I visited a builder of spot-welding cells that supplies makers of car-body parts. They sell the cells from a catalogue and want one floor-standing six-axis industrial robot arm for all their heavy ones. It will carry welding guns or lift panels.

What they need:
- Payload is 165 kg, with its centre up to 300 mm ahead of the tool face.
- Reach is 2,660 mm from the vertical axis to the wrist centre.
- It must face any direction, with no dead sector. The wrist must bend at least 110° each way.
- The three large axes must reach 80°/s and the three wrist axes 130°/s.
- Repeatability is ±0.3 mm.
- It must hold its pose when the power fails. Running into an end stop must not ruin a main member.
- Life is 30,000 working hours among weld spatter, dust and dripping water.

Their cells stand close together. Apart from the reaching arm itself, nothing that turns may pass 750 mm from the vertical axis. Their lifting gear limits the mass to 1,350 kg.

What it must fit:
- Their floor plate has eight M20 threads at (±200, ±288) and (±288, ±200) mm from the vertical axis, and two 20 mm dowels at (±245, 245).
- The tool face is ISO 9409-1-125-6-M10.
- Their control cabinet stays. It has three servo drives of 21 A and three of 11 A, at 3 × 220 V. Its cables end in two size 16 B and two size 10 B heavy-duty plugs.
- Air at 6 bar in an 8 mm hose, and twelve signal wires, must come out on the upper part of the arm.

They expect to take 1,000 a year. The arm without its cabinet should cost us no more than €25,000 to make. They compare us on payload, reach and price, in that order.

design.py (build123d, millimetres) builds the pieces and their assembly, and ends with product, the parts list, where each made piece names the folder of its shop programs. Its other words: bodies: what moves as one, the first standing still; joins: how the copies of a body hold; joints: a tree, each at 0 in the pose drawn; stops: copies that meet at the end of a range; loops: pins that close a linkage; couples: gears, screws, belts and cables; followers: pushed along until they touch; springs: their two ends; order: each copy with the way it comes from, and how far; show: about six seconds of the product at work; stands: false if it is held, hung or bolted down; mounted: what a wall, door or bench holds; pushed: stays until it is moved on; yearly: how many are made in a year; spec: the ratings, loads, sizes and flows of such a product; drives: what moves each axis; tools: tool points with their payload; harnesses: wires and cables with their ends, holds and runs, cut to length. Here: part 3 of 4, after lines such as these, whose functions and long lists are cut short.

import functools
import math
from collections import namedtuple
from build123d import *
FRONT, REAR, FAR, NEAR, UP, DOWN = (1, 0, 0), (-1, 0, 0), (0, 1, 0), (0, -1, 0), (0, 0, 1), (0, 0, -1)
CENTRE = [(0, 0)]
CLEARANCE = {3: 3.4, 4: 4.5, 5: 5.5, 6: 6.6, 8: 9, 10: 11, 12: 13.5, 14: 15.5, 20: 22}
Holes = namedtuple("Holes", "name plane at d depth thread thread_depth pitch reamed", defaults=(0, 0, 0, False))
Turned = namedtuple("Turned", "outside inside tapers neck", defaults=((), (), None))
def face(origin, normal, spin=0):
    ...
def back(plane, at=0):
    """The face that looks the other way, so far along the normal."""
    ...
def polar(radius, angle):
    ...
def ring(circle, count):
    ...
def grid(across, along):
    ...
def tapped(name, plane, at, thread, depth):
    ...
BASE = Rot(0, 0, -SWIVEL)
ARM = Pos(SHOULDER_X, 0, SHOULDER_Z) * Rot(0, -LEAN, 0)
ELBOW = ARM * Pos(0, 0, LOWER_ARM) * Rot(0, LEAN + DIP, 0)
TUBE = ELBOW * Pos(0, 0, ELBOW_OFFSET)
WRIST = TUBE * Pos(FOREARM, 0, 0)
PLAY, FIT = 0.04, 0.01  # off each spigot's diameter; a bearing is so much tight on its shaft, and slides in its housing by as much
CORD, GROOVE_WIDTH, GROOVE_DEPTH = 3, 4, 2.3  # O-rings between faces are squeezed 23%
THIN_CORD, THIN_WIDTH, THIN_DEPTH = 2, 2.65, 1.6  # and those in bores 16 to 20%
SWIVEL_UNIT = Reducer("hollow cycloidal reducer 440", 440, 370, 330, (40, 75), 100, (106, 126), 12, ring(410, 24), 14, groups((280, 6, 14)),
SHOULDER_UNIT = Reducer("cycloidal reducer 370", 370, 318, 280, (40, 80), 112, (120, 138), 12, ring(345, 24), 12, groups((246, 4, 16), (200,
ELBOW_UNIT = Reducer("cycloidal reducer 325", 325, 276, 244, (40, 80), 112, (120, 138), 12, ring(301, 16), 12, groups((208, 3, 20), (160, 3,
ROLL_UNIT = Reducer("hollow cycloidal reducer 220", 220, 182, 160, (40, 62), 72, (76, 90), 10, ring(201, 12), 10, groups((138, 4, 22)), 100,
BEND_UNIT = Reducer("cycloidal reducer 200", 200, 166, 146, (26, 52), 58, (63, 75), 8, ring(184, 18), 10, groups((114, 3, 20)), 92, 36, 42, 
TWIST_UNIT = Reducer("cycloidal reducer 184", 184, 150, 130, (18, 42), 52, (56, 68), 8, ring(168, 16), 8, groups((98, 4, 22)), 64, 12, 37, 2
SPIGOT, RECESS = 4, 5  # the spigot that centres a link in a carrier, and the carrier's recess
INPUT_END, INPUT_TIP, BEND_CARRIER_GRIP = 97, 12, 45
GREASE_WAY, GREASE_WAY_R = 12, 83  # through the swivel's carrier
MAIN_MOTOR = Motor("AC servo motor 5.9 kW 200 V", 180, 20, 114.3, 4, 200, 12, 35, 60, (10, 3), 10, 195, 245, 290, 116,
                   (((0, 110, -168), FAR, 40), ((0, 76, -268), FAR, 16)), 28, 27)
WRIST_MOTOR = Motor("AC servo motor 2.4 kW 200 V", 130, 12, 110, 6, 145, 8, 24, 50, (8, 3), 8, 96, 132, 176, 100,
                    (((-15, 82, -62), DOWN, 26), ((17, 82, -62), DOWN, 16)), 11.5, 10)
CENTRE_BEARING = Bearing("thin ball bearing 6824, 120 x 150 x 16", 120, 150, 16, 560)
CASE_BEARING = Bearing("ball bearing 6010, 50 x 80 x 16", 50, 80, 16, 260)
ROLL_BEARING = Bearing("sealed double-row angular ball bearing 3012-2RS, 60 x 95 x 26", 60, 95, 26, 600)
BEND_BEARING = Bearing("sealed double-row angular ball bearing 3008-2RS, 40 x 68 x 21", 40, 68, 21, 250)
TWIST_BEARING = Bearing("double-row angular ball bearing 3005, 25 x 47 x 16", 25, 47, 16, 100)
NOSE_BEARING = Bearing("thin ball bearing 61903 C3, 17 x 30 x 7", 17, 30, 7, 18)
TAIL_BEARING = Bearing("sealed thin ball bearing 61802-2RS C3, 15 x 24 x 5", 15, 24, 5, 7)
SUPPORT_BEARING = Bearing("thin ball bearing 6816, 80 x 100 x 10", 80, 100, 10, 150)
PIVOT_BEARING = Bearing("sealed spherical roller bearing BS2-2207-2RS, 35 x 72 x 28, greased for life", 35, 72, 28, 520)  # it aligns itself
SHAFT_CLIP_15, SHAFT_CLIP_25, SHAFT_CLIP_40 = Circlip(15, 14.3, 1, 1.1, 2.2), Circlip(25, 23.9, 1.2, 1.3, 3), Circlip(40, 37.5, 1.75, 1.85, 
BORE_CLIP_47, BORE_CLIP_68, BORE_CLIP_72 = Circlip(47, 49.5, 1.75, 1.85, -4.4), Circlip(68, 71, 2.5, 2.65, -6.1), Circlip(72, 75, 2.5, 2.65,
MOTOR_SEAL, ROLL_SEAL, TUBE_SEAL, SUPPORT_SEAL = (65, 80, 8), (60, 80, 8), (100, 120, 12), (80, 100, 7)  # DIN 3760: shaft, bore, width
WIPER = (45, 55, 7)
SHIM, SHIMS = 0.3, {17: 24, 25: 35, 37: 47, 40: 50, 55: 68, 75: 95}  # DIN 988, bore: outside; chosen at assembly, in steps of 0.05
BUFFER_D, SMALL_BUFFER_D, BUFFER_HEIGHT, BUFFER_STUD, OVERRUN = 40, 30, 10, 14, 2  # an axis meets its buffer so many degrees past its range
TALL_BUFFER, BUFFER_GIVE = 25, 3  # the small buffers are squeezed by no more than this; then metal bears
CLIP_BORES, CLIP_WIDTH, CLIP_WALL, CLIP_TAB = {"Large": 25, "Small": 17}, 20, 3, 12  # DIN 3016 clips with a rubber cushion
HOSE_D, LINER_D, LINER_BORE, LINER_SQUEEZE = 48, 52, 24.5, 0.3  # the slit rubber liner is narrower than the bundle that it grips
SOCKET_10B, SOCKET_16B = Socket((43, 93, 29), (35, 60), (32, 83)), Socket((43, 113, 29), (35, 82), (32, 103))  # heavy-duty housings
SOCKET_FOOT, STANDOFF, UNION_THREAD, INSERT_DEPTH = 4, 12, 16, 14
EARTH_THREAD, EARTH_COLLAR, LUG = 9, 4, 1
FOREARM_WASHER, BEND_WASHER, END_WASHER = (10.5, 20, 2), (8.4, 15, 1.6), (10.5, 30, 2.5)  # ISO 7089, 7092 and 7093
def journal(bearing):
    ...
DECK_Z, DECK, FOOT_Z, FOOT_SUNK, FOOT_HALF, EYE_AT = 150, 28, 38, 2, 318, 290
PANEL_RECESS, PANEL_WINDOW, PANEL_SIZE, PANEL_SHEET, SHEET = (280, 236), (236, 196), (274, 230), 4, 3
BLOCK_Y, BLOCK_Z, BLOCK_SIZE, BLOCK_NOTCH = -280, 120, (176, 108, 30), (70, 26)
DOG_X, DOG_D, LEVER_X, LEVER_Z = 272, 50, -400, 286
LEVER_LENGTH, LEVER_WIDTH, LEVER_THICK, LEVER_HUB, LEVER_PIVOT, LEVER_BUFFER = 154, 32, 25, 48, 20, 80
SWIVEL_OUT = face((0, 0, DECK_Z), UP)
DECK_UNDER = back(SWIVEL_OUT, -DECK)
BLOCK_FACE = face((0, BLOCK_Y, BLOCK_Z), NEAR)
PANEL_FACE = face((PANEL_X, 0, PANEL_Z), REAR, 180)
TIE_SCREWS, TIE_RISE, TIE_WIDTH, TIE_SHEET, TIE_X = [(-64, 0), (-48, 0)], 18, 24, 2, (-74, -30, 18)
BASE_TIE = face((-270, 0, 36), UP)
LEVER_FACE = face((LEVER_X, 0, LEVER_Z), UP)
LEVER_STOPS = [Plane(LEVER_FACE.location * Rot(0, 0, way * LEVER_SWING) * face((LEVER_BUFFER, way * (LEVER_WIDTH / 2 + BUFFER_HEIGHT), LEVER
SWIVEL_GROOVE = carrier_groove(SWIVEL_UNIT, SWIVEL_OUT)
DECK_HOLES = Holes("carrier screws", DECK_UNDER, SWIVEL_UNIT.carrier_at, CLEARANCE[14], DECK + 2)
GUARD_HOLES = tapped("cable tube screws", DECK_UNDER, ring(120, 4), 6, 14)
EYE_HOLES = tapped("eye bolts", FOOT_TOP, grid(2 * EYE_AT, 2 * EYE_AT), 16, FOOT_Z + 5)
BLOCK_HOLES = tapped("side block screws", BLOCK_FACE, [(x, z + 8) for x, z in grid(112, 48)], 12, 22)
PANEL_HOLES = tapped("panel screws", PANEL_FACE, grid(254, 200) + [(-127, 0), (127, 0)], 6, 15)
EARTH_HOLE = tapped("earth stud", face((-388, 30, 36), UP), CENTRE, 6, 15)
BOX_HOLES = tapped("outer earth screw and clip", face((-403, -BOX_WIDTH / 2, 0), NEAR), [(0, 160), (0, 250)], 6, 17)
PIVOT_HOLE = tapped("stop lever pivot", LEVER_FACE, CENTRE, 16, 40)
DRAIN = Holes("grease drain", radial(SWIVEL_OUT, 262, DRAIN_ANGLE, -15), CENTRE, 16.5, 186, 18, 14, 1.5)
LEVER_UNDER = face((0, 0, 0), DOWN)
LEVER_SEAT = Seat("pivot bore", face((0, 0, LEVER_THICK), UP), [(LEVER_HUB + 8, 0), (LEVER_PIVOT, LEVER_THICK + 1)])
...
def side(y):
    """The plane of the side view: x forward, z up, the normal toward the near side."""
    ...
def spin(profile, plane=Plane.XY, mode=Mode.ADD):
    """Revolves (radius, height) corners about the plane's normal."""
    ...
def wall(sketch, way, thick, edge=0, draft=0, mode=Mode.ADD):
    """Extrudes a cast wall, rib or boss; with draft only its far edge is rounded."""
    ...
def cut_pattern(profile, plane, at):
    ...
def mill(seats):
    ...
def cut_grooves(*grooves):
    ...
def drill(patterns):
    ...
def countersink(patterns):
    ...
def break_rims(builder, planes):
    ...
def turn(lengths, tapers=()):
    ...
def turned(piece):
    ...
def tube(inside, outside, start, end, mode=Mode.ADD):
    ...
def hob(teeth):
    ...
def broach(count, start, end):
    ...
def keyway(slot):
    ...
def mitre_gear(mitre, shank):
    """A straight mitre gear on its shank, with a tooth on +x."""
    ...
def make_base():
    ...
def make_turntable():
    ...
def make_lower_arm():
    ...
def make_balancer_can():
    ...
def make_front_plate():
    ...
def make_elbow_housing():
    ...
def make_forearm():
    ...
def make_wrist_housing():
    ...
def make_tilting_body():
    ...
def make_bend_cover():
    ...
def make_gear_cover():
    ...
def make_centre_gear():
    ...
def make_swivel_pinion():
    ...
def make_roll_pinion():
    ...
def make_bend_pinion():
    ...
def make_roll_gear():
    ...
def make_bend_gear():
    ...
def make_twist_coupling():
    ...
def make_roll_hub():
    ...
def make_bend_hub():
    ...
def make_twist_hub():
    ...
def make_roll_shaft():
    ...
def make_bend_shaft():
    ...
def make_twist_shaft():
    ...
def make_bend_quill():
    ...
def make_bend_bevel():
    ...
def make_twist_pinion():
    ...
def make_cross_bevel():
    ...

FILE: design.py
def make_output_bevel():
    with BuildPart() as gear:
        mitre_gear(TWIST_MITRE, OUTPUT_BEVEL)
        broach(TWIST_SPLINE.count, *OUTPUT_BEVEL.inside[0][1:])
    return gear.part


def make_cross_gear():
    with BuildPart() as gear:
        turned(CROSS_GEAR)
        broach(CROSS_SPLINE.count, *CROSS_GEAR.inside[0][1:])
        hob(CROSS_TEETH)
    return gear.part


# ---------------------------------------------------------------- turned and milled pieces


def lathe_piece(blank, holes=(), seats=(), grooves=(), open_ends=()):
    with BuildPart() as part:
        turned(blank)
        mill(seats)
        cut_grooves(*grooves)
        drill(holes)
        countersink(open_ends)
    return part.part


def make_cable_tube():
    return lathe_piece(CABLE_TUBE, CABLE_TUBE_HOLES)


def make_piston():
    return lathe_piece(PISTON, seats=[PISTON_SEAT])


def make_stop_pin():
    return lathe_piece(STOP_PIN)


def make_crush_cup():
    return lathe_piece(CRUSH_CUP)


def make_rod_bush():
    return lathe_piece(BUSH, BUSH_HOLES)


def make_trunnion_pin():
    return lathe_piece(TRUNNION_PIN, TRUNNION_PIN_HOLES)


def make_rod_pin():
    return lathe_piece(ROD_PIN, ROD_PIN_HOLES)


def make_neck_spacer():
    return lathe_piece(NECK_SPACER)


def make_wrist_trunnion():
    return lathe_piece(WRIST_TRUNNION, WRIST_TRUNNION_OWN_HOLES, WRIST_TRUNNION_SEATS)


def make_tool_flange():
    return lathe_piece(TOOL_FLANGE, TOOL_HOLES, TOOL_SEATS, [TWIST_GROOVE], TOOL_MOUTHS)


def make_balancer_rod():
    with BuildPart() as rod:
        extrude(disc(Plane.XY, ROD_D), amount=ROD_LENGTH)
        drill(ROD_HOLES)
    return rod.part


def eye_outline(radius, shank, neck):
    """A round head with its shank toward -x."""
    with BuildSketch() as sketch:
        Circle(radius)
        Rectangle(shank, neck, align=(Align.MAX, Align.CENTER))
        fillet(sketch.vertices().filter_by_position(Axis.X, -radius, -1), 20)
    return sketch.sketch.face()


def rod_eye_outline():
    return eye_outline(EYE_RADIUS, EYE_SHANK, EYE_NECK)


def stop_lever_outline():
    return Rot(0, 0, 180) * eye_outline(LEVER_HUB / 2, LEVER_LENGTH, LEVER_WIDTH)


def make_stop_lever():
    with BuildPart() as lever:
        extrude(stop_lever_outline(), amount=LEVER_THICK, dir=UP)
        mill([LEVER_SEAT])
        break_rims(lever, [LEVER_SEAT.plane, LEVER_UNDER])
    return lever.part


def make_rod_eye():
    with BuildPart() as eye:
        extrude(rod_eye_outline(), amount=EYE_WIDTH / 2, both=True)
        mill(ROD_EYE_SEATS)
        drill(ROD_EYE_HOLES)
    return eye.part


def spring(name):
    # The closed ends are ground flat. Each is shot-peened and preset by a spring maker
    (outside, wire, *_), (start, end) = SPRINGS[name], SPRING_ENDS
    with BuildPart() as part:
        tube(outside - 2 * wire, outside, 0, end - start)
    return part.part


def make_outer_spring():
    return spring("Outer")


def make_second_spring():
    return spring("Second")


def make_inner_spring():
    return spring("Inner")


def side_block_outline():
    x, z, notch, top = BLOCK_SIZE[0] / 2, BLOCK_SIZE[1] / 2, BLOCK_NOTCH[0] / 2, BLOCK_NOTCH[1] - BLOCK_SIZE[1] / 2
    return outline([(-x, -z, 3), (-notch, -z), (-notch, top, 10), (notch, top, 10), (notch, -z), (x, -z, 3), (x, z, 3), (-x, z, 3)])


def make_side_block():
    with BuildPart() as block:
        extrude(side_block_outline(), amount=BLOCK_SIZE[2], dir=UP)
        mill(SIDE_BLOCK_SEATS)
        break_rims(block, [BLOCK_TOP, BLOCK_UNDER])
        drill(SIDE_BLOCK_HOLES)
        countersink(SIDE_BLOCK_MOUTHS)
    return block.part


# ---------------------------------------------------------------- sheet metal and board

PANEL_THREADS = tapped("socket screws", Plane.XY.offset(PANEL_SHEET), [(x + a, y + b) for (x, y), socket in PANEL_SOCKETS.items() for a, b in grid(*socket.screws)], 4, PANEL_SHEET + 2)
HATCH_THREADS = tapped("hatch screws", Plane.XY.offset(PANEL_SHEET), [(BOARD_AT[0] + x, BOARD_AT[1] + y) for x, y in HATCH_SCREWS], 4, PANEL_SHEET + 2)


def pierce(at, d):
    with Locations(at):
        Hole(d / 2)


def panel_blank():
    with BuildPart() as panel:
        extrude(oblong(Plane.XY, *PANEL_SIZE, 6), amount=PANEL_SHEET, dir=UP)
        for place, window in [(BOARD_AT, HATCH_WINDOW), *((place, socket.window) for place, socket in PANEL_SOCKETS.items())]:
            extrude(oblong(Plane.XY, *window, 3, place), amount=PANEL_SHEET, dir=UP, mode=Mode.SUBTRACT)
        pierce(PANEL_HOLES.at, CLEARANCE[6])
        pierce([PANEL_AIR], USER_AIR.thread + 0.5)
    return panel.part


def make_connector_panel():
    with BuildPart() as panel:
        add(panel_blank())
        drill([PANEL_THREADS, HATCH_THREADS])
    return panel.part


def make_battery_hatch():
    with BuildPart() as hatch:
        extrude(oblong(Plane.XY, *HATCH_SIZE, 6), amount=SHEET, dir=UP)
        pierce(HATCH_SCREWS, CLEARANCE[4])
        pierce(BOARD_SCREWS, CLEARANCE[3])
    return hatch.part


def make_hose_plate():
    with BuildPart() as plate:
        extrude(oblong(Plane.XY, *PLATE_SIZE, 3), amount=SHEET, dir=UP)
        pierce(PLATE_SCREWS, CLEARANCE[8])
        pierce(CLAMP_SCREWS, CLEARANCE[6])
    return plate.part


def make_hose_saddle():
    (across, length), r, t = SADDLE_SIZE, LINER_D / 2, SADDLE_SHEET
    with BuildPart() as saddle:
        with BuildSketch(Plane.XZ):
            with Locations((0, HOSE_RISE)):
                Circle(r + t)
                Circle(r, mode=Mode.SUBTRACT)
                Rectangle(across, across, align=(Align.CENTER, Align.MAX), mode=Mode.SUBTRACT)
            add(outline([(r, HOSE_RISE), (r, 0, 2 * t), (across / 2, 0), (across / 2, t), (r + t, t, t), (r + t, HOSE_RISE)]))
            mirror(about=Plane.YZ)
        extrude(amount=length / 2, both=True)
        pierce(CLAMP_SCREWS, CLEARANCE[6])
    return saddle.part


def rear_cap_blank():
    with BuildPart() as cap:
        extrude(disc(Plane.XY, CAP_D), amount=SHEET)
        pierce(CAP_HOLES.at, CLEARANCE[6])
    return cap.part


def make_rear_cap():
    with BuildPart() as cap:
        add(rear_cap_blank())
        drill([BREATHER_HOLE])
    return cap.part


def make_hood_cover():
    with BuildPart() as cover:
        extrude(outline(HOOD_COVER), amount=HOOD_SHEET, dir=UP)
        pierce(HOOD_HOLES.at, CLEARANCE[5])
    return cover.part


def make_hose_bracket():
    section = [(0, 0, 2 * SHEET), (BRACKET_LENGTH, 0), (BRACKET_LENGTH, SHEET), (SHEET, SHEET, SHEET), (SHEET, BRACKET_LEG), (0, BRACKET_LEG)]
    with BuildPart() as bracket:
        extrude(outline(section), amount=BRACKET_HEIGHT / 2, both=True)
        drill([Holes("clamp screws", BRACKET_CLAMP, CLAMP_SCREWS, CLEARANCE[6], SHEET + 1),
               Holes("screw holes", face((SHEET, BRACKET_INSET, 0), FRONT), BRACKET_HOLES.at, CLEARANCE[8], SHEET + 1)])
    return bracket.part


def make_tie_bracket():
    (heel, step, tip), t = TIE_X, TIE_SHEET
    section = [(heel, 0), (step + t, 0, 2 * t), (step + t, TIE_RISE - t, t), (tip, TIE_RISE - t), (tip, TIE_RISE), (step, TIE_RISE, 2 * t), (step, t, t), (heel, t)]
    with BuildPart() as bracket:
        extrude(outline(section, Plane.XZ), amount=TIE_WIDTH / 2, both=True)
        pierce(TIE_SCREWS, CLEARANCE[6])
    return bracket.part


def make_cable_stay():
    with BuildPart() as stay:
        extrude(oblong(Plane.XY, STAY_LENGTH - 2, TIE_WIDTH, 5, (STAY_LENGTH / 2 + 1, 0)), amount=SHEET, dir=UP)
        extrude(oblong(Plane.XY, 18, 56, 5, (STAY_LENGTH - 9, 16)), amount=SHEET, dir=UP)
        pierce(STAY_SCREWS, CLEARANCE[6])
    return stay.part


def make_battery_board():
    with BuildPart() as board:
        Box(*BOARD_SIZE, BOARD_THICK, align=(Align.CENTER, Align.CENTER, Align.MIN))
        pierce(BOARD_SCREWS, 3.2)
        pierce([(x + a, y + b) for x, y in CELL_AT for a, b in HOLDER_PEGS], PEG_HOLE)
    return board.part


# ---------------------------------------------------------------- bought units


def main_bearings(unit):
    """Ball radius, and the heights of a reducer's two rows of balls."""
    return unit.carrier / 44, (0.26 * unit.top, 0.84 * unit.top)


def o_ring_size(unit):
    """Cord, bore and height of the O-ring on a reducer's pilot."""
    cord = 3 if unit.pilot > 200 else 2
    return cord, unit.pilot - 1.6 * cord, unit.flange[1] + 1.5 * cord


def torus(radius, cord, height, mode=Mode.ADD):
    with Locations((0, 0, height)):
        Torus(radius, cord, mode=mode)


def reducer_case(unit):
    (low, high), bore, pilot, rim = unit.flange, unit.carrier / 2 + 0.05, (unit.pilot - PLAY) / 2, unit.outside / 2
    (ball, rows), (cord, groove, height) = main_bearings(unit), o_ring_size(unit)
    with BuildPart() as case:
        spin([(bore, 6), (pilot - 1, 6), (pilot, 7), (pilot, low), (rim, low), (rim, high), (pilot, high), (pilot, unit.top - 0.5), (pilot - 0.5, unit.top), (bore, unit.top)])
        for row in rows:
            torus(unit.carrier / 2, ball, row)
        tube(groove, unit.pilot + 1, height - 0.65 * cord, height + 0.65 * cord, Mode.SUBTRACT)
        pierce(unit.case_at, CLEARANCE[unit.case_m])
        if unit is BEND_UNIT:  # an end cap carries the tip of the input gear
            low = unit.gears[1] + 1.5
            spin([(bore, unit.top), (bore + 3, unit.top), (bore + 3, low + 3, 4), (INPUT_TIP / 2 + 0.05, low + 3), (INPUT_TIP / 2 + 0.05, low), (bore, low)])
            cut_pattern([(0, unit.top), (9, unit.top), (9, low + 4), (0, low + 4)], Plane.XY, unit.carrier_at)
    return case.part


def carrier_threads(unit):
    return tapped("carrier screws", face((0, 0, 0), DOWN), unit.carrier_at, unit.carrier_m, 2 * unit.carrier_m + 2)


def reducer_carrier(unit):
    ball, rows = main_bearings(unit)
    spur = unit.crank - unit.sun / 2 - 0.5
    with BuildPart() as carrier:
        spin([(unit.recess / 2, 0), (unit.carrier / 2, 0), (unit.carrier / 2, unit.top + 2), (unit.bore / 2, unit.top + 2), (unit.bore / 2, RECESS), (unit.recess / 2, RECESS)])
        for row in rows:
            torus(unit.carrier / 2, ball + 0.1, row, Mode.SUBTRACT)
        for angle in (0, 120, 240):  # three cranks, each with its spur gear
            low, high = unit.gears
            spin([(0, unit.top), (spur / 3, unit.top), (spur / 3, low), (spur, low), (spur, high), (0.6 * spur, high), (0.6 * spur, high - 3), (spur / 3, high - 3), (spur / 3, high), (0, high)],
                 face((*polar(unit.crank, angle), 0), UP))
        if unit is BEND_UNIT:  # screwed through from the input side
            pierce(unit.carrier_at, CLEARANCE[unit.carrier_m])
            cut_pattern([(0, BEND_CARRIER_GRIP), (8.5, BEND_CARRIER_GRIP), (8.5, unit.top + 3), (0, unit.top + 3)], Plane.XY, unit.carrier_at)
        else:
            drill([carrier_threads(unit)])
        if unit is SWIVEL_UNIT:
            drill([Holes("grease ways", face((0, 0, RECESS), DOWN), [polar(GREASE_WAY_R, 60 * k) for k in range(6)], GREASE_WAY, unit.top - 2.8)])
    return carrier.part


def o_ring(unit):
    cord, bore, height = o_ring_size(unit)
    with BuildPart() as seal:
        torus((bore + cord) / 2, cord / 2, height)
    return seal.part


def round_ring(bore, cord):
    with BuildPart() as seal:
        torus((bore + cord) / 2, cord / 2, 0)
    return seal.part


def oval_ring(groove):
    with BuildPart() as seal:
        sweep(disc(face((0, -groove.circle / 2, 0), FRONT), CORD), oval(Plane.XY, groove.circle, groove.stretch).outer_wire())
    return seal.part


def face_ring(groove):
    return oval_ring(groove) if groove.stretch else round_ring(groove.circle - CORD, CORD)


def key(shaft, width, height, start, end):
    extrude(oblong(face((shaft / 2 - 4, 0, (start + end) / 2), FRONT), width - 0.02, end - start, width / 2 - 0.1), amount=4 + height, dir=FRONT)


def swivel_input():
    gear, top = CENTRE_GEAR_Z - DECK_Z, CENTRE_BEARING_Z + CENTRE_BEARING.width - DECK_Z
    with BuildPart() as sleeve:
        turned(Turned([(SWIVEL_UNIT.bore - 0.1, 60, 100), (SWIVEL_UNIT.sun, 100, gear), (CENTRE_BEARING.bore, gear, top - CENTRE_BEARING.width), (journal(CENTRE_BEARING), top - CENTRE_BEARING.width, top)], [(104, 60, top)]))
        key(CENTRE_BEARING.bore, CENTRE_KEYWAY.width, 3, gear + 1, gear + 25)
    return sleeve.part


def main_input():
    with BuildPart() as gear:
        turned(Turned([(MOTOR_SEAL[0], 8, 68), (SHOULDER_UNIT.sun, 68, INPUT_END)], [(MAIN_MOTOR.shaft, 8, MAIN_MOTOR.reach), (CLEARANCE[10], MAIN_MOTOR.reach, INPUT_END)], [68]))
        keyway(MAIN_KEYWAY)
    return gear.part


def splined_input(blank, spline):
    with BuildPart() as gear:
        turned(blank)
        hob(spline)
    return gear.part


def roll_input():
    return splined_input(Turned([(ROLL_UNIT.bore - 0.1, 10, 74.1), (66, 74.1, 75.8), (ROLL_UNIT.sun, 75.8, 91), (ROLL_SEAL[0], 91, 100), (54, 100, 124)], [(42, 10, 124)], [100]), ROLL_INPUT_SPLINE)


def bend_input():
    return splined_input(Turned([(24, -24, 2), (27, 2, 63), (BEND_UNIT.sun, 63, 76.3), (INPUT_TIP, 76.3, 80)]), CROSS_SPLINE._replace(start=-24, end=2))


def twist_input():
    return splined_input(Turned([(TWIST_UNIT.sun, 54.5, 68), (18, 68, 71), (14, 71, 94)]), TWIST_SPLINE._replace(start=71, end=94))


def motor_frame(motor, start, end):
    """The ribbed eight-sided frame, which clears the flange screws."""
    half, diagonal = motor.square / 2 - 1, motor.circle / 2 - motor.screw - 1
    with BuildSketch(Plane.XY.offset(start)) as section:
        Rectangle(2 * half, 2 * half)
        Rectangle(2 * diagonal, 2 * diagonal, rotation=45, mode=Mode.INTERSECT)
        with PolarLocations(half, 4):
            with Locations((0, -0.2 * half), (0, 0.2 * half)):
                Rectangle(8, 10, mode=Mode.SUBTRACT)
    extrude(section.sketch, amount=end - start, dir=UP)


def motor_socket(mouth, way, d):
    spin([(0, -24), (d / 2, -24), (d / 2, 0), (0, 0)], face(mouth, way))


def rotor_lengths(motor, play=0):
    """Encoder disc, tail, brake disc, magnets and shaft."""
    tail, gap = 0.6 * motor.shaft + play, 20 * play
    return [(40 + gap, 12 - motor.length - gap / 2, 16 - motor.length + gap / 2), (tail, 16 - motor.length + gap / 2, -motor.body - 16 - gap / 2),
            (0.6 * motor.square + gap, -motor.body - 16 - gap / 2, -motor.body - 10 + gap / 2), (tail, -motor.body - 10 + gap / 2, 14 - motor.body - play),
            (0.55 * motor.square + gap, 14 - motor.body - play, play - 22), (motor.shaft + play, play - 22, motor.reach)]


def motor_race(motor, play=0):
    """Pitch radius, ball radius and height of the bearing at the drive end."""
    return 0.6 * motor.shaft, motor.shaft / 7 + play, -12


@functools.cache
def motor_balls(motor):
    radius, ball, height = motor_race(motor)
    with BuildPart() as balls:
        tube(2 * radius - ball, 2 * radius + ball, height - 0.6, height + 0.6)
        with Locations((0, 0, height)), PolarLocations(radius, 9):
            Sphere(ball)
    return balls.part


@functools.cache
def motor_stator(motor):
    with BuildPart() as stator:
        extrude(oblong(Plane.XY, motor.square, motor.square, motor.screw), amount=motor.flange, dir=DOWN)
        turn([(motor.pilot - PLAY, -1, motor.spigot)])
        pierce(ring(motor.circle, 4), CLEARANCE[motor.screw])
        motor_frame(motor, -motor.body, -motor.flange)
        for mouth, way, d in motor.sockets:
            if way == DOWN:
                wall(oblong(face(mouth, UP).offset(12), d + 2, 30, 4, (0, -5)), UP, 26)
            if mouth[2] > -motor.body:
                motor_socket(mouth, way, d)
        for d, start, end in rotor_lengths(motor, 0.1):
            tube(0, d, start, end, Mode.SUBTRACT)
        torus(*motor_race(motor, 0.1), Mode.SUBTRACT)
    return stator.part


@functools.cache
def motor_brake(motor):
    with BuildPart() as brake:
        motor_frame(motor, -motor.brake, -motor.body)
        for d, start, end in rotor_lengths(motor, 0.1)[1:4]:
            tube(0, d, start, end, Mode.SUBTRACT)
    return brake.part


@functools.cache
def motor_encoder(motor):
    with BuildPart() as encoder:
        spin([(0, -motor.brake), (motor.cap / 2, -motor.brake), (motor.cap / 2 - 2, -motor.length, 8), (0, -motor.length)])
        for mouth, way, d in motor.sockets:
            if mouth[2] < -motor.brake:
                motor_socket(mouth, way, d)
        for d, start, end in rotor_lengths(motor, 0.1)[:2]:
            tube(0, d, start, end, Mode.SUBTRACT)
    return encoder.part


def rotor_thread(motor):
    return tapped("shaft end", face((0, 0, motor.reach), UP), CENTRE, motor.tip, 2 * motor.tip + 3)


@functools.cache
def motor_rotor(motor):
    with BuildPart() as rotor:
        turn(rotor_lengths(motor))
        torus(*motor_race(motor, 0.1), Mode.SUBTRACT)
        key(motor.shaft, *motor.key, 14, motor.reach - 6)
        drill([rotor_thread(motor)])
    return rotor.part


@functools.cache
def bearing_ring(bearing, outer):
    """The inner ring, or the outer one with its balls."""
    section, middle = (bearing.outside - bearing.bore) / 2, (bearing.outside + bearing.bore) / 4
    rows = (0.28, 0.72) if "double" in bearing.name or "spherical" in bearing.name else (0.5,)
    ball = min(0.3 * section, 0.42 * bearing.width / len(rows))
    with BuildPart() as part:
        if outer:
            tube(2 * middle + 1.4 * ball, bearing.outside, 0, bearing.width)
        else:
            tube(bearing.bore, 2 * middle - 1.4 * ball, 0, bearing.width)
        for row in rows:
            torus(middle, ball + 0.04 * (not outer), row * bearing.width, Mode.ADD if outer else Mode.SUBTRACT)
    return part.part


@functools.cache
def harness_clip(bore):
    r, hole = bore / 2, bore / 2 + CLIP_TAB
    with BuildPart() as clip:
        with BuildSketch(Plane.XZ):
            Rectangle(hole + 8, TIE_SHEET, align=(Align.MIN, Align.MIN))
            with Locations((0, r + CLIP_WALL)):
                Circle(r + CLIP_WALL)
                Circle(r, mode=Mode.SUBTRACT)
        extrude(amount=CLIP_WIDTH / 2, both=True)
        pierce([(hole, 0)], CLEARANCE[6])
    return clip.part


@functools.cache
def circlip(clip):
    with BuildPart() as part:
        tube(*sorted((clip.groove, clip.groove + 2 * clip.rim)), 0, clip.thick)
        Box(clip.size, clip.size / 6, 10, align=(Align.MIN, Align.CENTER, Align.CENTER), mode=Mode.SUBTRACT)
    return part.part


@functools.cache
def lip_seal(shaft, bore, width):
    r, rim = shaft / 2, bore / 2
    with BuildPart() as seal:
        spin([(r + 2, 0), (rim, 0), (rim, width), (rim - 2.5, width), (rim - 2.5, 0.3 * width), (r + 3, 0.3 * width), (r + 3, 0.95 * width), (r + 1.5, 0.95 * width), (r, 0.72 * width)])
    return seal.part


@functools.cache
def slim_seal(shaft, bore, width):
    r, rim = shaft / 2, bore / 2
    with BuildPart() as seal:
        spin([(r + 1, 0), (rim, 0), (rim, width), (rim - 1.5, width), (rim - 2, 0.4 * width), (r + 0.6, width), (r, 0.8 * width)])
    return seal.part


HEADS = {3: (5.5, 2.5), 4: (7, 3), 5: (8.5, 4), 6: (10, 5), 8: (13, 6), 10: (16, 8), 12: (18, 10), 14: (21, 12), 20: (30, 17)}  # ISO 4762: head, key


def hexagon(across, start, end, mode=Mode.ADD):
    extrude(outline([polar(across / math.sqrt(3), 60 * k) for k in range(6)], Plane.XY.offset(start)), amount=end - start, dir=UP, mode=mode)


@functools.cache
def screw(d, length):
    head, socket = HEADS[d]
    with BuildPart() as part:
        spin([(0, -length), (d / 2 - 0.6, -length), (d / 2, 0.6 - length), (d / 2, 0), (head / 2, 0), (head / 2, 0.9 * d), (head / 2 - 0.1 * d, d), (0, d)])
        hexagon(socket, 0.45 * d, d, Mode.SUBTRACT)
    return part.part


@functools.cache
def pinned_screw(d, length):
    """A screw with a pin in its socket, which only a drilled key fits."""
    with BuildPart() as part:
        add(screw(d, length))
        spin([(0, 0.4 * d), (0.16 * d, 0.4 * d), (0.16 * d, 0.9 * d), (0, 0.9 * d)])
    return part.part


@functools.cache
def grub(d, length, socket=0):
    with BuildPart() as part:
        turn([(d, -length, 0)])
        if socket:
            hexagon(socket, -length / 2, 0, Mode.SUBTRACT)
    return part.part


@functools.cache
def washer(bore, outside, thick):
    with BuildPart() as part:
        tube(bore, outside, 0, thick)
    return part.part


def shim(bore):
    return washer(bore + 0.1, SHIMS[bore] - 0.1, SHIM)


def pivot_screw():
    shoulder = LEVER_THICK + 0.2
    with BuildPart() as part:
        turn([(PIVOT_HOLE.thread, -22, 0), (LEVER_PIVOT - 0.05, 0, shoulder), (30, shoulder, shoulder + 14)])
        hexagon(10, shoulder + 7, shoulder + 14, Mode.SUBTRACT)
    return part.part

def breather():
    with BuildPart() as part:
        spin([(0, -5), (5, -5), (5, 5), (5.5, 5), (4.5, 20, 2), (0, 20)])
        hexagon(13, 0, 5)
        tube(0, 5, -5, 16, Mode.SUBTRACT)
    return part.part


@functools.cache
def tube_bushing():
    r = CABLE_TUBE.inside[0][0] / 2
    with BuildPart() as part:
        spin([(r - 2.5, -14), (r - 0.5, -14), (r + 0.02, -12), (r + 0.02, 0), (r + 4, 0), (r + 4, 7, 2), (r - 4, 7, 5)])
    return part.part


@functools.cache
def grease_nipple():
    with BuildPart() as nipple:
        spin([(0, -5.5), (4.4, -5.5), (5, -4.9), (5, 0), (3, 3), (2.4, 4.4), (2.4, 5.8), (3.25, 6.8), (3.25, 7.9), (1.6, 10.5), (0, 10.5)])
        hexagon(11, 0, 3)
    return nipple.part


@functools.cache
def eye_bolt():
    with BuildPart() as bolt:
        spin([(0, -27), (7, -27), (8, -26), (8, 0), (17.5, 0), (17.5, 5), (4, 12), (0, 12)])
        with Locations(Location((0, 0, 32), (90, 0, 0))):
            Torus(24.5, 7)
    return bolt.part


@functools.cache
def buffer(d, height=BUFFER_HEIGHT):
    with BuildPart() as part:
        spin([(0, -BUFFER_STUD), (4, -BUFFER_STUD), (4, 0), (d / 2, 0), (d / 2, height, 3), (0, height)])
    return part.part


@functools.cache
def panel_socket(kind):
    width, length, height = kind.size
    with BuildPart() as socket:
        extrude(oblong(Plane.XY, width, length, 4), amount=SOCKET_FOOT, dir=UP)
        extrude(oblong(Plane.XY, width - 2, length - 20, 4), amount=height, dir=UP)
        extrude(oblong(Plane.XY, kind.window[0] - 1, kind.window[1] - 2, 3), amount=INSERT_DEPTH, dir=DOWN)  # the contact insert
        extrude(oblong(Plane.XY.offset(height), width - 8, length - 26, 2), amount=10, dir=DOWN, mode=Mode.SUBTRACT)
        for y in (22 - length / 2, length / 2 - 22):  # the two latches
            for x in (-width / 2, width / 2):
                extrude(oblong(Plane.XY.offset(12), 4, 16, 1, (x, y)), amount=height + 2, dir=UP)
        pierce(grid(*kind.screws), CLEARANCE[4])
    return socket.part


@functools.cache
def air_union():
    with BuildPart() as union:
        turn([(USER_AIR.thread, -UNION_THREAD, 24)])
        hexagon(17, 0, 6)
        pierce(CENTRE, 6)
    return union.part


@functools.cache
def nut(thread, across, start, end):
    with BuildPart() as part:
        hexagon(across, start, end)
        pierce(CENTRE, thread)
    return part.part


def earth_stud():
    with BuildPart() as stud:
        turn([(EARTH_HOLE.thread, -EARTH_THREAD, EARTH_COLLAR + EARTH_THREAD)])
        hexagon(13, 0, EARTH_COLLAR)
    return stud.part


@functools.cache
def standoff():
    with BuildPart() as post:
        hexagon(5.5, 0, STANDOFF)
        pierce(CENTRE, 3)
    return post.part


# ---------------------------------------------------------------- places


def at(frame, plane, lift=0, turn_by=0):
    return frame * plane.location * Pos(0, 0, lift) * Rot(0, 0, turn_by)


def spread(place, points, lift=0):
    return [place * Pos(x, y, lift) for x, y in points]


def on(frame, holes, lift=0):
    return spread(at(frame, holes.plane), holes.at, lift)


def in_groove(frame, groove):
    return at(frame, groove.plane, -GROOVE_DEPTH / 2)


def along(place, z):
    return place * Pos(0, 0, z)


def hub_places(shaft):
    return along(SHAFTS, shaft.start - MOTOR_X), along(SHAFTS, shaft.end - MOTOR_X) * FLIP


def tube_place(shaft):
    return along(hub_places(shaft)[0], shaft.depth + HUB_NECK)


def meshed(angle, wheel, small):
    """The turn at which a pinion, standing at that angle from a wheel, meshes with it."""
    return angle + 180 + (180 + angle * wheel.count) / small.count


WORLD, FLIP = Location(), Rot(180, 0, 0)
SWIVEL_CASE, SWIVEL_CARRIER = at(WORLD, SWIVEL_OUT), at(BASE, SWIVEL_OUT)
SHOULDER_CASE, SHOULDER_CARRIER = at(WORLD, SHOULDER_OUT), at(ARM, ARM_OUT[0])
ELBOW_CASE, ELBOW_CARRIER = at(ELBOW, ELBOW_OUT), at(ARM, ARM_OUT[1])
ROLL_CASE, TWIST_CASE = at(TUBE, ROLL_OUT), at(WRIST, TWIST_OUT)
BEND_CASE = at(WRIST, BEND_OUT)
SWIVEL_MOTOR, SHOULDER_MOTOR, ELBOW_MOTOR = at(WORLD, back(SWIVEL_MOTOR_FACE), 0, 90), at(WORLD, back(SHOULDER_MOTOR_FACE), 0, 90), at(ELBOW, back(ELBOW_MOTOR_FACE), 0, -90)
ROLL_MOTOR, BEND_MOTOR, TWIST_MOTOR = (at(ELBOW, back(plane), 0, 180) for plane in WRIST_MOTOR_FACES)
SWIVEL_ROTOR = at(WORLD, back(SWIVEL_MOTOR_FACE), 0, -meshed(90, CENTRE_TEETH, SWIVEL_TEETH))
ROLL_ROTOR = at(ELBOW, back(WRIST_MOTOR_FACES[0]), 0, meshed(180 - MOTOR_RISE, ROLL_TEETH, ROLL_PINION_TEETH))
BEND_ROTOR = at(ELBOW, back(WRIST_MOTOR_FACES[1]), 0, meshed(MOTOR_RISE, BEND_TEETH, BEND_PINION_TEETH))
SHAFTS = at(ELBOW, back(WRIST_MOTOR_FACES[2]))
QUILL = at(WRIST, face((0, 0, 0), REAR))
BEND_AXIS = at(WRIST, face((0, 0, 0), NEAR, 180 / BEND_MITRE.count))
MITRE_PHASE, CROSS_PHASE = 180 / TWIST_MITRE.count, 180 / CROSS_TEETH.count  # half a tooth
CROSS = [at(WRIST, face((0, 0, 0), FAR, MITRE_PHASE)), at(WRIST, face((CROSS_X, 0, 0), FAR, CROSS_PHASE - MITRE_PHASE))]
OUTPUT = at(WRIST, face((CROSS_X, 0, 0), FRONT, 2 * MITRE_PHASE - CROSS_PHASE))
BEND_COVER, GEAR_COVER, TOOL = along(BEND_CASE, BEND_UNIT.flange[1]) * Rot(0, 0, -60), at(WRIST, GEAR_FACE), at(WRIST, back(TWIST_OUT))
EYE = at(CAN, Plane((0, 0, EYE_Z), x_dir=UP, z_dir=FRONT))
PANEL, USER_SOCKET = at(BASE, PANEL_FACE), at(ELBOW, USER_FACE)
SOCKETS, UNIONS = [*spread(PANEL, PANEL_SOCKETS, PANEL_SHEET), USER_SOCKET], [PANEL * Pos(*PANEL_AIR, PANEL_SHEET), *on(ELBOW, USER_AIR)]
HATCH, EARTH, LEVER, REAR_CAP = PANEL * Pos(*BOARD_AT, PANEL_SHEET), at(BASE, EARTH_HOLE.plane), at(BASE, LEVER_FACE), at(CAN, CAN_REAR_FACE)
BOARD, GUARD = along(HATCH, -STANDOFF) * FLIP, at(BASE, back(DECK_UNDER))
TIES = [at(BASE, BASE_TIE), *(at(WORLD, plane) for plane in (ARM_TIE, GUSSET_TIE))]
CLAMPS = [at(BRACKET, BRACKET_CLAMP), at(ARM, HOSE_PLATES[0], SHEET), at(ARM, HOSE_PLATES[1], SHEET), at(ELBOW, ELBOW_CLAMP)]
TWIST_BEARINGS = [along(CROSS[0], CROSS_JOURNAL), along(CROSS[1], CROSS_JOURNAL), along(OUTPUT, OUTPUT_JOURNAL)]
# Each gear room has an inlet nipple and an outlet plug.
GREASE_PORTS = [on(WORLD, SWIVEL_GREASE), on(WORLD, SHOULDER_GREASE), on(ELBOW, ELBOW_GREASE), on(BEND_COVER, BEND_GREASE), on(GEAR_COVER, GEAR_GREASE),
                *([at(frame, port.plane) for port in ports] for frame, ports in ((ELBOW, CASE_GREASE), (TUBE, ROLL_GREASE), (WRIST, WRIST_GREASE), (WRIST, TWIST_GREASE)))]
PIVOT_BEARINGS = [*(at(CAN, plane, -PIVOT_BEARING.width) for plane in CAN_BOSS_FACES), along(EYE, -PIVOT_BEARING.width / 2)]

if __name__ == "__main__":
    trunnion_pin, cross_bevel, cross_gear = make_trunnion_pin(), make_cross_bevel(), make_cross_gear()
    hose_plate, hose_saddle, tie_bracket, crush_cup = make_hose_plate(), make_hose_saddle(), make_tie_bracket(), make_crush_cup()
    roll_hub, bend_hub, twist_hub = make_roll_hub(), make_bend_hub(), make_twist_hub()
    assembly = Compound(children=[
        BASE * make_base(),  # Base-1
        *[place * eye_bolt() for place in on(BASE, EYE_HOLES)],  # Eye bolt
        at(BASE, BLOCK_FACE) * make_side_block(),  # Side block-1
        *[place * screw(12, 35) for place in on(BASE, BLOCK_HOLES, BLOCK_SIZE[2] - BLOCK_SUNK)],  # Side block screw
        on(BASE, BOX_HOLES)[0] * screw(6, 12),  # Outer earth screw-1
        on(BASE, BOX_HOLES)[1] * grub(6, 6, 3),  # Blanking screw-1
        at(BASE, DRAIN.plane) * grub(DRAIN.thread, 10, 8),  # Drain plug-1
        LEVER * make_stop_lever(),  # Stop lever-1
        LEVER * pivot_screw(),  # Lever pivot-1
        *[at(BASE, plane) * buffer(SMALL_BUFFER_D) for plane in LEVER_STOPS],  # Small buffer
        GUARD * make_cable_tube(),  # Cable tube-1
        *[place * tube_bushing() for place in (along(GUARD, CABLE_TUBE.inside[0][1]) * FLIP, along(GUARD, CABLE_TUBE.inside[0][2]))],  # Tube bushing
        along(GUARD, TUBE_GROOVE[1] + THIN_WIDTH / 2) * round_ring(TUBE_GROOVE[0], THIN_CORD),  # Cable tube O-ring-1
        EARTH * earth_stud(),  # Earth stud-1
        along(EARTH, EARTH_COLLAR + LUG) * nut(EARTH_HOLE.thread, 10, 0, 6),  # Earth nut-1
        *[place * screw(6, 20) for place in on(BASE, GUARD_HOLES, 8)],  # Cable tube screw
        PANEL * make_connector_panel(),  # Connector panel-1
        *[place * screw(6, 12) for place in on(BASE, PANEL_HOLES, PANEL_SHEET)],  # Panel screw
        *[place * panel_socket(SOCKET_16B) for place in SOCKETS[:2]],  # Power socket
        *[place * panel_socket(SOCKET_10B) for place in SOCKETS[2:]],  # Socket
        *[place * screw(4, 8) for place in on(PANEL, PANEL_THREADS, SOCKET_FOOT) + on(ELBOW, USER_HOLES, SOCKET_FOOT)],  # Socket screw
        *[place * air_union() for place in UNIONS],  # Air union
        PANEL * Pos(*PANEL_AIR) * nut(USER_AIR.thread, 17, -4, 0),  # Union nut-1
        HATCH * make_battery_hatch(),  # Battery hatch-1
        *[place * screw(4, 8) for place in on(PANEL, HATCH_THREADS, SHEET)],  # Hatch screw
        BOARD * make_battery_board(),  # Battery board-1
        *[place * standoff() for place in spread(HATCH, BOARD_SCREWS, -STANDOFF)],  # Standoff
        *[place * screw(3, 8) for place in spread(HATCH, BOARD_SCREWS, SHEET) + spread(BOARD, BOARD_SCREWS, BOARD_THICK)],  # Board screw
        SWIVEL_CASE * reducer_case(SWIVEL_UNIT),  # Swivel reducer case-1
        SWIVEL_CARRIER * reducer_carrier(SWIVEL_UNIT),  # Swivel reducer carrier-1
        SWIVEL_CASE * swivel_input(),  # Swivel reducer input-1
        SWIVEL_CASE * o_ring(SWIVEL_UNIT),  # Swivel O-ring-1
        in_groove(BASE, SWIVEL_GROOVE) * face_ring(SWIVEL_GROOVE),  # Swivel face O-ring-1
        *[place * screw(14, 50) for place in on(BASE, DECK_HOLES)],  # Swivel carrier screw
        *[place * screw(12, 55) for place in on(WORLD, SWIVEL_CASE_HOLES, 35)],  # Swivel case screw
        Pos(0, 0, CENTRE_GEAR_Z) * make_centre_gear(),  # Centre gear-1
        Pos(0, 0, CENTRE_BEARING_Z) * bearing_ring(CENTRE_BEARING, False),  # Centre bearing inner-1
        Pos(0, 0, CENTRE_BEARING_Z) * bearing_ring(CENTRE_BEARING, True),  # Centre bearing outer-1
        Pos(0, 0, SEAL_Z) * FLIP * lip_seal(*TUBE_SEAL),  # Tube seal-1
        WORLD * make_turntable(),  # Turntable-1
        Pos(DOG_X, 0, DOG_Z) * make_stop_pin(),  # Stop pin-1
        at(WORLD, DOG_KEEPER.plane) * grub(10, 35, 5),  # Stop pin screw-1
        *[at(WORLD, plane) * buffer(BUFFER_D) for plane in (REAR_STOP, FRONT_STOP)],  # Buffer
        *[place * motor_stator(MAIN_MOTOR) for place in (SWIVEL_MOTOR, SHOULDER_MOTOR, ELBOW_MOTOR)],  # Main motor stator
        *[place * motor_brake(MAIN_MOTOR) for place in (SWIVEL_MOTOR, SHOULDER_MOTOR, ELBOW_MOTOR)],  # Main motor brake
        *[place * motor_encoder(MAIN_MOTOR) for place in (SWIVEL_MOTOR, SHOULDER_MOTOR, ELBOW_MOTOR)],  # Main motor encoder
        *[place * motor_balls(MAIN_MOTOR) for place in (SWIVEL_MOTOR, SHOULDER_MOTOR, ELBOW_MOTOR)],  # Main motor balls
        *[place * motor_rotor(MAIN_MOTOR) for place in (SWIVEL_ROTOR, SHOULDER_MOTOR, ELBOW_MOTOR)],  # Main motor rotor
        *[along(place, 12) * lip_seal(*MOTOR_SEAL) for place in (SWIVEL_MOTOR, SHOULDER_MOTOR, ELBOW_MOTOR)],  # Input seal
        *[place * screw(12, 40) for frame, holes in ((WORLD, SWIVEL_MOTOR_HOLES), (WORLD, SHOULDER_MOTOR_HOLES), (ELBOW, ELBOW_MOTOR_HOLES)) for place in on(frame, holes, MAIN_MOTOR.flange)],  # Main motor screw
        SWIVEL_ROTOR * make_swivel_pinion(),  # Swivel pinion-1
        along(SWIVEL_ROTOR, SWIVEL_PINION.inside[-1][1]) * screw(10, 50),  # Swivel pinion screw-1
        SHOULDER_CASE * reducer_case(SHOULDER_UNIT),  # Shoulder reducer case-1
        SHOULDER_CARRIER * reducer_carrier(SHOULDER_UNIT),  # Shoulder reducer carrier-1
        SHOULDER_MOTOR * main_input(),  # Shoulder reducer input-1
        SHOULDER_CASE * o_ring(SHOULDER_UNIT),  # Shoulder O-ring-1
        in_groove(ARM, SHOULDER_GROOVE) * face_ring(SHOULDER_GROOVE),  # Shoulder face O-ring-1
        *[along(place, INPUT_END) * screw(10, 55) for place in (SHOULDER_MOTOR, ELBOW_MOTOR)],  # Input screw
        *[place * screw(12, 60) for place in on(WORLD, SHOULDER_CASE_HOLES, 40)],  # Shoulder case screw
        *[place * screw(12, 60) for place in on(ARM, ARM_CARRIER_HOLES[0])],  # Shoulder carrier screw
        ARM * make_lower_arm(),  # Lower arm-1
        CAN * make_balancer_can(),  # Balancer can-1
        CAN * make_front_plate(),  # Front plate-1
        *[place * pinned_screw(12, 50) for place in on(CAN, FRONT_PLATE_HOLES)],  # Front plate screw
        REAR_CAP * make_rear_cap(),  # Rear cap-1
        on(REAR_CAP, BREATHER_HOLE)[0] * breather(),  # Breather-1
        *[place * screw(6, 12) for place in on(CAN, CAP_HOLES, SHEET)],  # Rear cap screw
        along(CAN, CAN_FRONT) * make_rod_bush(),  # Rod bush-1
        along(CAN, CAN_FRONT + BUSH.inside[-1][1]) * slim_seal(*WIPER),  # Rod wiper-1
        along(CAN, SPRING_ENDS[0]) * make_outer_spring(),  # Outer spring-1
        along(CAN, SPRING_ENDS[0]) * make_second_spring(),  # Second spring-1
        along(CAN, SPRING_ENDS[0]) * make_inner_spring(),  # Inner spring-1
        along(CAN, PISTON_Z) * make_piston(),  # Piston-1
        along(CAN, PISTON_Z + PISTON.inside[0][2]) * FLIP * screw(20, 50),  # Piston screw-1
        along(CAN, PISTON_Z) * make_balancer_rod(),  # Balancer rod-1
        along(CAN, EYE_Z - EYE_SHANK + ROD_THREAD) * grub(ROD_THREAD, STUD_LENGTH),  # Eye stud-1
        EYE * make_rod_eye(),  # Rod eye-1
        *[place * bearing_ring(PIVOT_BEARING, False) for place in PIVOT_BEARINGS],  # Pivot bearing inner
        *[place * bearing_ring(PIVOT_BEARING, True) for place in PIVOT_BEARINGS],  # Pivot bearing outer
        along(EYE, PIVOT_BEARING.width / 2) * circlip(BORE_CLIP_72),  # Bore circlip 72-1
        *[at(WORLD, back(plane)) * trunnion_pin for plane in TRUNNION_FACES],  # Trunnion pin
        *[place * screw(8, 20) for holes in TRUNNION_HOLES for place in on(WORLD, holes, 8)],  # Trunnion pin screw
        at(ARM, back(PIN_FACE)) * make_rod_pin(),  # Rod pin-1
        *[place * screw(6, 16) for place in on(ARM, PIN_HOLES, 6)],  # Rod pin screw
        ELBOW_CASE * reducer_case(ELBOW_UNIT),  # Elbow reducer case-1
        ELBOW_CARRIER * reducer_carrier(ELBOW_UNIT),  # Elbow reducer carrier-1
        ELBOW_MOTOR * main_input(),  # Elbow reducer input-1
        ELBOW_CASE * o_ring(ELBOW_UNIT),  # Elbow O-ring-1
        in_groove(ARM, ELBOW_GROOVE) * face_ring(ELBOW_GROOVE),  # Elbow face O-ring-1
        *[place * screw(12, 60) for place in on(ELBOW, ELBOW_CASE_HOLES, 40)],  # Elbow case screw
        *[place * screw(12, 60) for place in on(ARM, ARM_CARRIER_HOLES[1])],  # Elbow carrier screw
        ELBOW * make_elbow_housing(),  # Elbow housing-1
        *[at(ELBOW, plane) * crush_cup for plane in ELBOW_STOPS],  # Crush cup
        *[at(ELBOW, plane, CUP_WALL) * buffer(SMALL_BUFFER_D, TALL_BUFFER) for plane in ELBOW_STOPS],  # Elbow buffer
        at(ELBOW, HOOD_HOLES.plane) * make_hood_cover(),  # Hood cover-1
        *[place * screw(5, 10) for place in on(ELBOW, HOOD_HOLES, HOOD_SHEET)],  # Hood screw
        *[place * motor_stator(WRIST_MOTOR) for place in (ROLL_MOTOR, BEND_MOTOR, TWIST_MOTOR)],  # Wrist motor stator
        *[place * motor_brake(WRIST_MOTOR) for place in (ROLL_MOTOR, BEND_MOTOR, TWIST_MOTOR)],  # Wrist motor brake
        *[place * motor_encoder(WRIST_MOTOR) for place in (ROLL_MOTOR, BEND_MOTOR, TWIST_MOTOR)],  # Wrist motor encoder
        *[place * motor_balls(WRIST_MOTOR) for place in (ROLL_MOTOR, BEND_MOTOR, TWIST_MOTOR)],  # Wrist motor balls
        *[place * motor_rotor(WRIST_MOTOR) for place in (ROLL_ROTOR, BEND_ROTOR, SHAFTS)],  # Wrist motor rotor
        *[in_groove(ELBOW, groove) * face_ring(groove) for groove in MOTOR_GROOVES],  # Wrist motor O-ring
        *[place * screw(8, 25) for holes in WRIST_MOTOR_HOLES for place in on(ELBOW, holes, WRIST_MOTOR.flange)],  # Wrist motor screw
        ROLL_ROTOR * make_roll_pinion(),  # Roll pinion-1
        along(ROLL_ROTOR, ROLL_PINION.inside[-1][1]) * screw(8, 55),  # Roll pinion screw-1
        BEND_ROTOR * make_bend_pinion(),  # Bend pinion-1
        along(BEND_ROTOR, BEND_PINION.inside[-1][1]) * screw(8, 30),  # Bend pinion screw-1
        SHAFTS * make_twist_coupling(),  # Twist coupling-1
        at(SHAFTS, COUPLING_HOLES[0].plane, -0.5) * grub(6, 6, 3),  # Coupling set screw-1
        SHAFTS * make_roll_gear(),  # Roll gear-1
        SHAFTS * make_bend_gear(),  # Bend gear-1
        along(SHAFTS, BEND_GEAR.outside[0][1]) * bearing_ring(CASE_BEARING, False),  # Case bearing inner-1
        along(SHAFTS, BEND_GEAR.outside[0][1]) * bearing_ring(CASE_BEARING, True),  # Case bearing outer-1
        along(SHAFTS, CASE_X - MOTOR_X) * bearing_ring(ROLL_BEARING, False),  # Roll bearing inner-1
        along(SHAFTS, CASE_X - MOTOR_X) * bearing_ring(ROLL_BEARING, True),  # Roll bearing outer-1
        *[place * bearing_ring(BEND_BEARING, False) for place in (along(SHAFTS, ROLL_TEETH.start), along(QUILL, BEND_JOURNAL), along(BEND_AXIS, BEND_JOURNAL))],  # Bend bearing inner
        *[place * bearing_ring(BEND_BEARING, True) for place in (along(SHAFTS, ROLL_TEETH.start), along(QUILL, BEND_JOURNAL), along(BEND_AXIS, BEND_JOURNAL))],  # Bend bearing outer
        along(SHAFTS, CASE_X - MOTOR_X + ROLL_BEARING.width) * shim(75),  # Shim 75-1
        tube_place(ROLL_SHAFT) * make_roll_shaft(),  # Roll shaft-1
        *[place * roll_hub for place in hub_places(ROLL_SHAFT)],  # Roll hub
        tube_place(BEND_SHAFT) * make_bend_shaft(),  # Bend shaft-1
        *[place * bend_hub for place in hub_places(BEND_SHAFT)],  # Bend hub
        tube_place(TWIST_SHAFT) * make_twist_shaft(),  # Twist shaft-1
        *[place * twist_hub for place in hub_places(TWIST_SHAFT)],  # Twist hub
        TUBE * make_forearm(),  # Forearm-1
        at(ELBOW, CASE_FACE, THIN_WIDTH / 2 - FOREARM_RING) * round_ring(FOREARM_RING_BORE, THIN_CORD),  # Forearm O-ring-1
        *[place * washer(*FOREARM_WASHER) for place in on(ELBOW, FOREARM_SCREW_HOLES, FOREARM_FLANGE)],  # Forearm washer
        *[place * screw(10, 50) for place in on(ELBOW, FOREARM_SCREW_HOLES, FOREARM_FLANGE + FOREARM_WASHER[2])],  # Forearm screw
        at(TUBE, FOREARM_SEATS[-1].plane, -ROLL_SEAL[2]) * lip_seal(*ROLL_SEAL),  # Roll seal-1
        ROLL_CASE * reducer_case(ROLL_UNIT),  # Roll reducer case-1
        ROLL_CASE * reducer_carrier(ROLL_UNIT),  # Roll reducer carrier-1
        ROLL_CASE * roll_input(),  # Roll reducer input-1
        ROLL_CASE * o_ring(ROLL_UNIT),  # Roll O-ring-1
        in_groove(WRIST, ROLL_GROOVE) * face_ring(ROLL_GROOVE),  # Roll face O-ring-1
        *[place * screw(10, 45) for place in on(TUBE, ROLL_CASE_HOLES, 22)],  # Roll case screw
        *[place * FLIP * screw(10, 45) for place in on(WRIST, NECK_HOLES, -WRIST_FLANGE)],  # Roll carrier screw
        WRIST * make_wrist_housing(),  # Wrist housing-1
        QUILL * make_neck_spacer(),  # Neck spacer-1
        along(QUILL, SPACER_ENDS[0] - SHIM) * shim(55),  # Shim 55-1
        *[along(place, BEND_JOURNAL - SHIM) * shim(40) for place in (QUILL, BEND_AXIS)],  # Shim 40
        along(QUILL, NOSE_JOURNAL - SHIM) * shim(17),  # Shim 17-1
        *[along(place, -SHIM) * shim(25) for place in TWIST_BEARINGS],  # Shim 25
        along(TWIST_BEARINGS[0], TWIST_BEARING.width) * shim(37),  # Shim 37-1
        QUILL * make_bend_quill(),  # Bend quill-1
        BEND_AXIS * make_bend_bevel(),  # Bend bevel-1
        *[along(place, BEND_JOURNAL + BEND_BEARING.width) * circlip(SHAFT_CLIP_40) for place in (QUILL, BEND_AXIS)],  # Shaft circlip 40
        along(BEND_AXIS, BEND_JOURNAL + BEND_BEARING.width) * circlip(BORE_CLIP_68),  # Bore circlip 68-1
        QUILL * make_twist_pinion(),  # Twist pinion-1
        along(QUILL, NOSE_JOURNAL) * bearing_ring(NOSE_BEARING, False),  # Nose bearing inner-1

        along(QUILL, NOSE_JOURNAL) * bearing_ring(NOSE_BEARING, True),  # Nose bearing outer-1
        along(QUILL, BEND_QUILL.inside[-1][1]) * bearing_ring(TAIL_BEARING, False),  # Tail bearing inner-1
        along(QUILL, BEND_QUILL.inside[-1][1]) * bearing_ring(TAIL_BEARING, True),  # Tail bearing outer-1
        along(QUILL, BEND_QUILL.inside[-1][2]) * circlip(SHAFT_CLIP_15),  # Shaft circlip 15-1
        *[place * cross_bevel for place in CROSS],  # Cross bevel
        *[place * cross_gear for place in CROSS],  # Cross gear
        *[along(place, CROSS_TEETH.end) * washer(*END_WASHER) for place in CROSS],  # End washer
        *[along(place, CROSS_TEETH.end + END_WASHER[2]) * screw(10, 20) for place in CROSS],  # End screw
        OUTPUT * make_output_bevel(),  # Output bevel-1
        *[place * bearing_ring(TWIST_BEARING, False) for place in TWIST_BEARINGS],  # Twist bearing inner
        *[place * bearing_ring(TWIST_BEARING, True) for place in TWIST_BEARINGS],  # Twist bearing outer
        *[along(place, TWIST_BEARING.width) * circlip(BORE_CLIP_47) for place in TWIST_BEARINGS[1:]],  # Bore circlip 47
        along(OUTPUT, OUTPUT_JOURNAL + TWIST_BEARING.width) * circlip(SHAFT_CLIP_25),  # Shaft circlip 25-1
        WRIST * make_tilting_body(),  # Tilting body-1
        at(WRIST, HUB_FACE) * make_wrist_trunnion(),  # Wrist trunnion-1
        *[place * screw(5, 30) for place in on(WRIST, WRIST_TRUNNION_HOLES, TRUNNION_HEIGHT - TRUNNION_SUNK)],  # Wrist trunnion screw
        along(CROSS[0], SUPPORT_SEAL_Y) * lip_seal(*SUPPORT_SEAL),  # Support seal-1
        along(CROSS[0], SUPPORT_Y) * bearing_ring(SUPPORT_BEARING, False),  # Support bearing inner-1
        along(CROSS[0], SUPPORT_Y) * bearing_ring(SUPPORT_BEARING, True),  # Support bearing outer-1
        GEAR_COVER * make_gear_cover(),  # Gear cover-1
        in_groove(GEAR_COVER, COVER_GROOVE) * face_ring(COVER_GROOVE),  # Gear cover O-ring-1
        *[place * screw(5, 20) for place in on(WRIST, GEAR_COVER_HOLES, GEAR_COVER_RIM)],  # Gear cover screw
        BEND_CASE * reducer_case(BEND_UNIT),  # Bend reducer case-1
        BEND_CASE * reducer_carrier(BEND_UNIT),  # Bend reducer carrier-1
        along(BEND_AXIS, -BEND_Y) * bend_input(),  # Bend reducer input-1
        BEND_CASE * o_ring(BEND_UNIT),  # Bend O-ring-1
        in_groove(WRIST, BEND_GROOVE) * face_ring(BEND_GROOVE),  # Bend face O-ring-1
        *[place * screw(10, 60) for place in on(WRIST, BEND_CARRIER_HOLES, BEND_CARRIER_GRIP)],  # Bend carrier screw
        BEND_COVER * make_bend_cover(),  # Bend cover-1
        *[place * washer(*BEND_WASHER) for place in on(WRIST, BEND_CASE_HOLES, 40)],  # Bend case washer
        *[place * screw(8, 60) for place in on(WRIST, BEND_CASE_HOLES, 40 + BEND_WASHER[2])],  # Bend case screw
        TWIST_CASE * reducer_case(TWIST_UNIT),  # Twist reducer case-1
        TWIST_CASE * reducer_carrier(TWIST_UNIT),  # Twist reducer carrier-1
        along(OUTPUT, TWIST_X - CROSS_X) * FLIP * twist_input(),  # Twist reducer input-1
        TWIST_CASE * o_ring(TWIST_UNIT),  # Twist O-ring-1
        in_groove(TOOL, TWIST_GROOVE) * face_ring(TWIST_GROOVE),  # Twist face O-ring-1
        *[place * screw(8, 40) for place in on(WRIST, TWIST_CASE_HOLES, 24)],  # Twist case screw
        TOOL * make_tool_flange(),  # Tool flange-1
        *[place * screw(8, 25) for place in on(TOOL, TOOL_HOLES[0], -TOOL_SUNK)],  # Twist carrier screw
        *[place * grease_nipple() for place in (*(ports[0] for ports in GREASE_PORTS), *on(CAN, ROD_GREASE))],  # Grease nipple
        *[ports[1] * grub(10, 7, 5) for ports in GREASE_PORTS],  # Grease plug
        *[place * tie_bracket for place in TIES],  # Tie bracket
        *[place * screw(6, 12) for tie in TIES for place in spread(tie, TIE_SCREWS, TIE_SHEET)],  # Tie bracket screw
        at(WORLD, CLIP_PLACES["Large"]) * harness_clip(CLIP_BORES["Large"]),  # Large clip-1
        at(WORLD, CLIP_PLACES["Small"]) * harness_clip(CLIP_BORES["Small"]),  # Small clip-1
        *[place * screw(6, 12) for holes in CLIP_HOLES for place in on(WORLD, holes, TIE_SHEET)],  # Clip screw
        at(ELBOW, STAY_FACE) * make_cable_stay(),  # Cable stay-1
        *[place * screw(6, 12) for place in on(ELBOW, STAY_HOLES, SHEET)],  # Cable stay screw
        BRACKET * make_hose_bracket(),  # Hose bracket-1
        *[place * screw(8, 16) for place in on(WORLD, BRACKET_HOLES, SHEET)],  # Hose bracket screw
        *[at(ARM, plane) * hose_plate for plane in HOSE_PLATES],  # Hose plate
        *[place * screw(8, 14) for holes in PLATE_HOLES for place in on(ARM, holes, SHEET)],  # Hose plate screw
        *[along(clamp, HOSE_RISE) * side(SADDLE_SIZE[1] / 2).location * washer(LINER_BORE, LINER_D, SADDLE_SIZE[1]) for clamp in CLAMPS],  # Hose liner
        *[clamp * hose_saddle for clamp in CLAMPS],  # Hose saddle
        *[place * screw(6, 16) for clamp in (along(CLAMPS[0], -SHEET) * FLIP, *(along(clamp, SADDLE_SHEET) for clamp in CLAMPS[1:3])) for place in spread(clamp, CLAMP_SCREWS)],  # Clamp screw
        *[place * screw(6, 25) for place in spread(along(CLAMPS[3], -12) * FLIP, CLAMP_SCREWS)],  # Elbow clamp screw
        *[place * nut(6, 10, 0, 5.2) for clamp in (CLAMPS[0], CLAMPS[3]) for place in spread(clamp, CLAMP_SCREWS, SADDLE_SHEET)],  # Clamp nut
    ])

# ---------------------------------------------------------------- the product

ORANGE, BLACK, STEEL, DARK_STEEL = "#f98228 paint", "#35353a paint", "ground steel", "blackened steel"
IRON, ALLOY, GEAR_STEEL, TOUGH_STEEL, MILD_STEEL = "ductile iron", "aluminium A356", "case-hardening steel 16MnCr5", "alloy steel 42CrMo4", "mild steel S235"
MADE = {
    (IRON, ORANGE): ["Base", "Turntable", "Lower arm", "Balancer can", "Front plate", "Elbow housing", "Wrist housing"],
    (ALLOY, ORANGE): ["Forearm", "Tilting body", "Bend cover", "Gear cover"],  # heat-treated to T6 at the foundry
    (GEAR_STEEL, STEEL): ["Centre gear", "Swivel pinion", "Roll pinion", "Bend pinion", "Roll gear", "Bend gear", "Bend quill", "Bend bevel", "Twist pinion", "Cross bevel", "Cross gear", "Output bevel"],
    (GEAR_STEEL, ORANGE): ["Trunnion pin", "Rod pin"],
    (GEAR_STEEL, DARK_STEEL): ["Roll hub", "Bend hub", "Twist hub", "Twist coupling"],
    ("structural steel S355", DARK_STEEL): ["Roll shaft", "Bend shaft", "Twist shaft"],
    ("structural steel S355", ORANGE): ["Stop pin"],
    (TOUGH_STEEL, DARK_STEEL): ["Wrist trunnion"],
    (TOUGH_STEEL, ORANGE): ["Rod eye", "Stop lever"],
    ("steel C45", DARK_STEEL): ["Tool flange", "Piston"],
    ("steel C45", "chrome"): ["Cable tube"],
    ("hardened shaft steel", "chrome"): ["Balancer rod"],
    ("spring steel", BLACK): [f"{name} spring" for name in SPRINGS],
    ("phosphor bronze", "bronze"): ["Rod bush"],
    ("aluminium 6061-T6", "aluminium"): ["Neck spacer"],
    (MILD_STEEL, BLACK): ["Side block", "Hose bracket", "Hose plate", "Hose saddle"],
    (MILD_STEEL, ORANGE): ["Connector panel", "Battery hatch", "Rear cap", "Hood cover", "Crush cup"],
    (MILD_STEEL, "zinc steel"): ["Tie bracket", "Cable stay"],
    ("FR4", "green plastic"): ["Battery board"],
}
UNITS = {"Swivel": SWIVEL_UNIT, "Shoulder": SHOULDER_UNIT, "Elbow": ELBOW_UNIT, "Roll": ROLL_UNIT, "Bend": BEND_UNIT, "Twist": TWIST_UNIT}
MOTORS = {"Main": MAIN_MOTOR, "Wrist": WRIST_MOTOR}
INPUT_GRAMS = {"Swivel": 3800, "Shoulder": 1270, "Elbow": 1270, "Roll": 1100, "Bend": 450, "Twist": 65}
BEARINGS = {"Centre": CENTRE_BEARING, "Case": CASE_BEARING, "Roll": ROLL_BEARING, "Bend": BEND_BEARING, "Twist": TWIST_BEARING, "Nose": NOSE_BEARING, "Tail": TAIL_BEARING, "Support": SUPPORT_BEARING,
            "Pivot": PIVOT_BEARING}
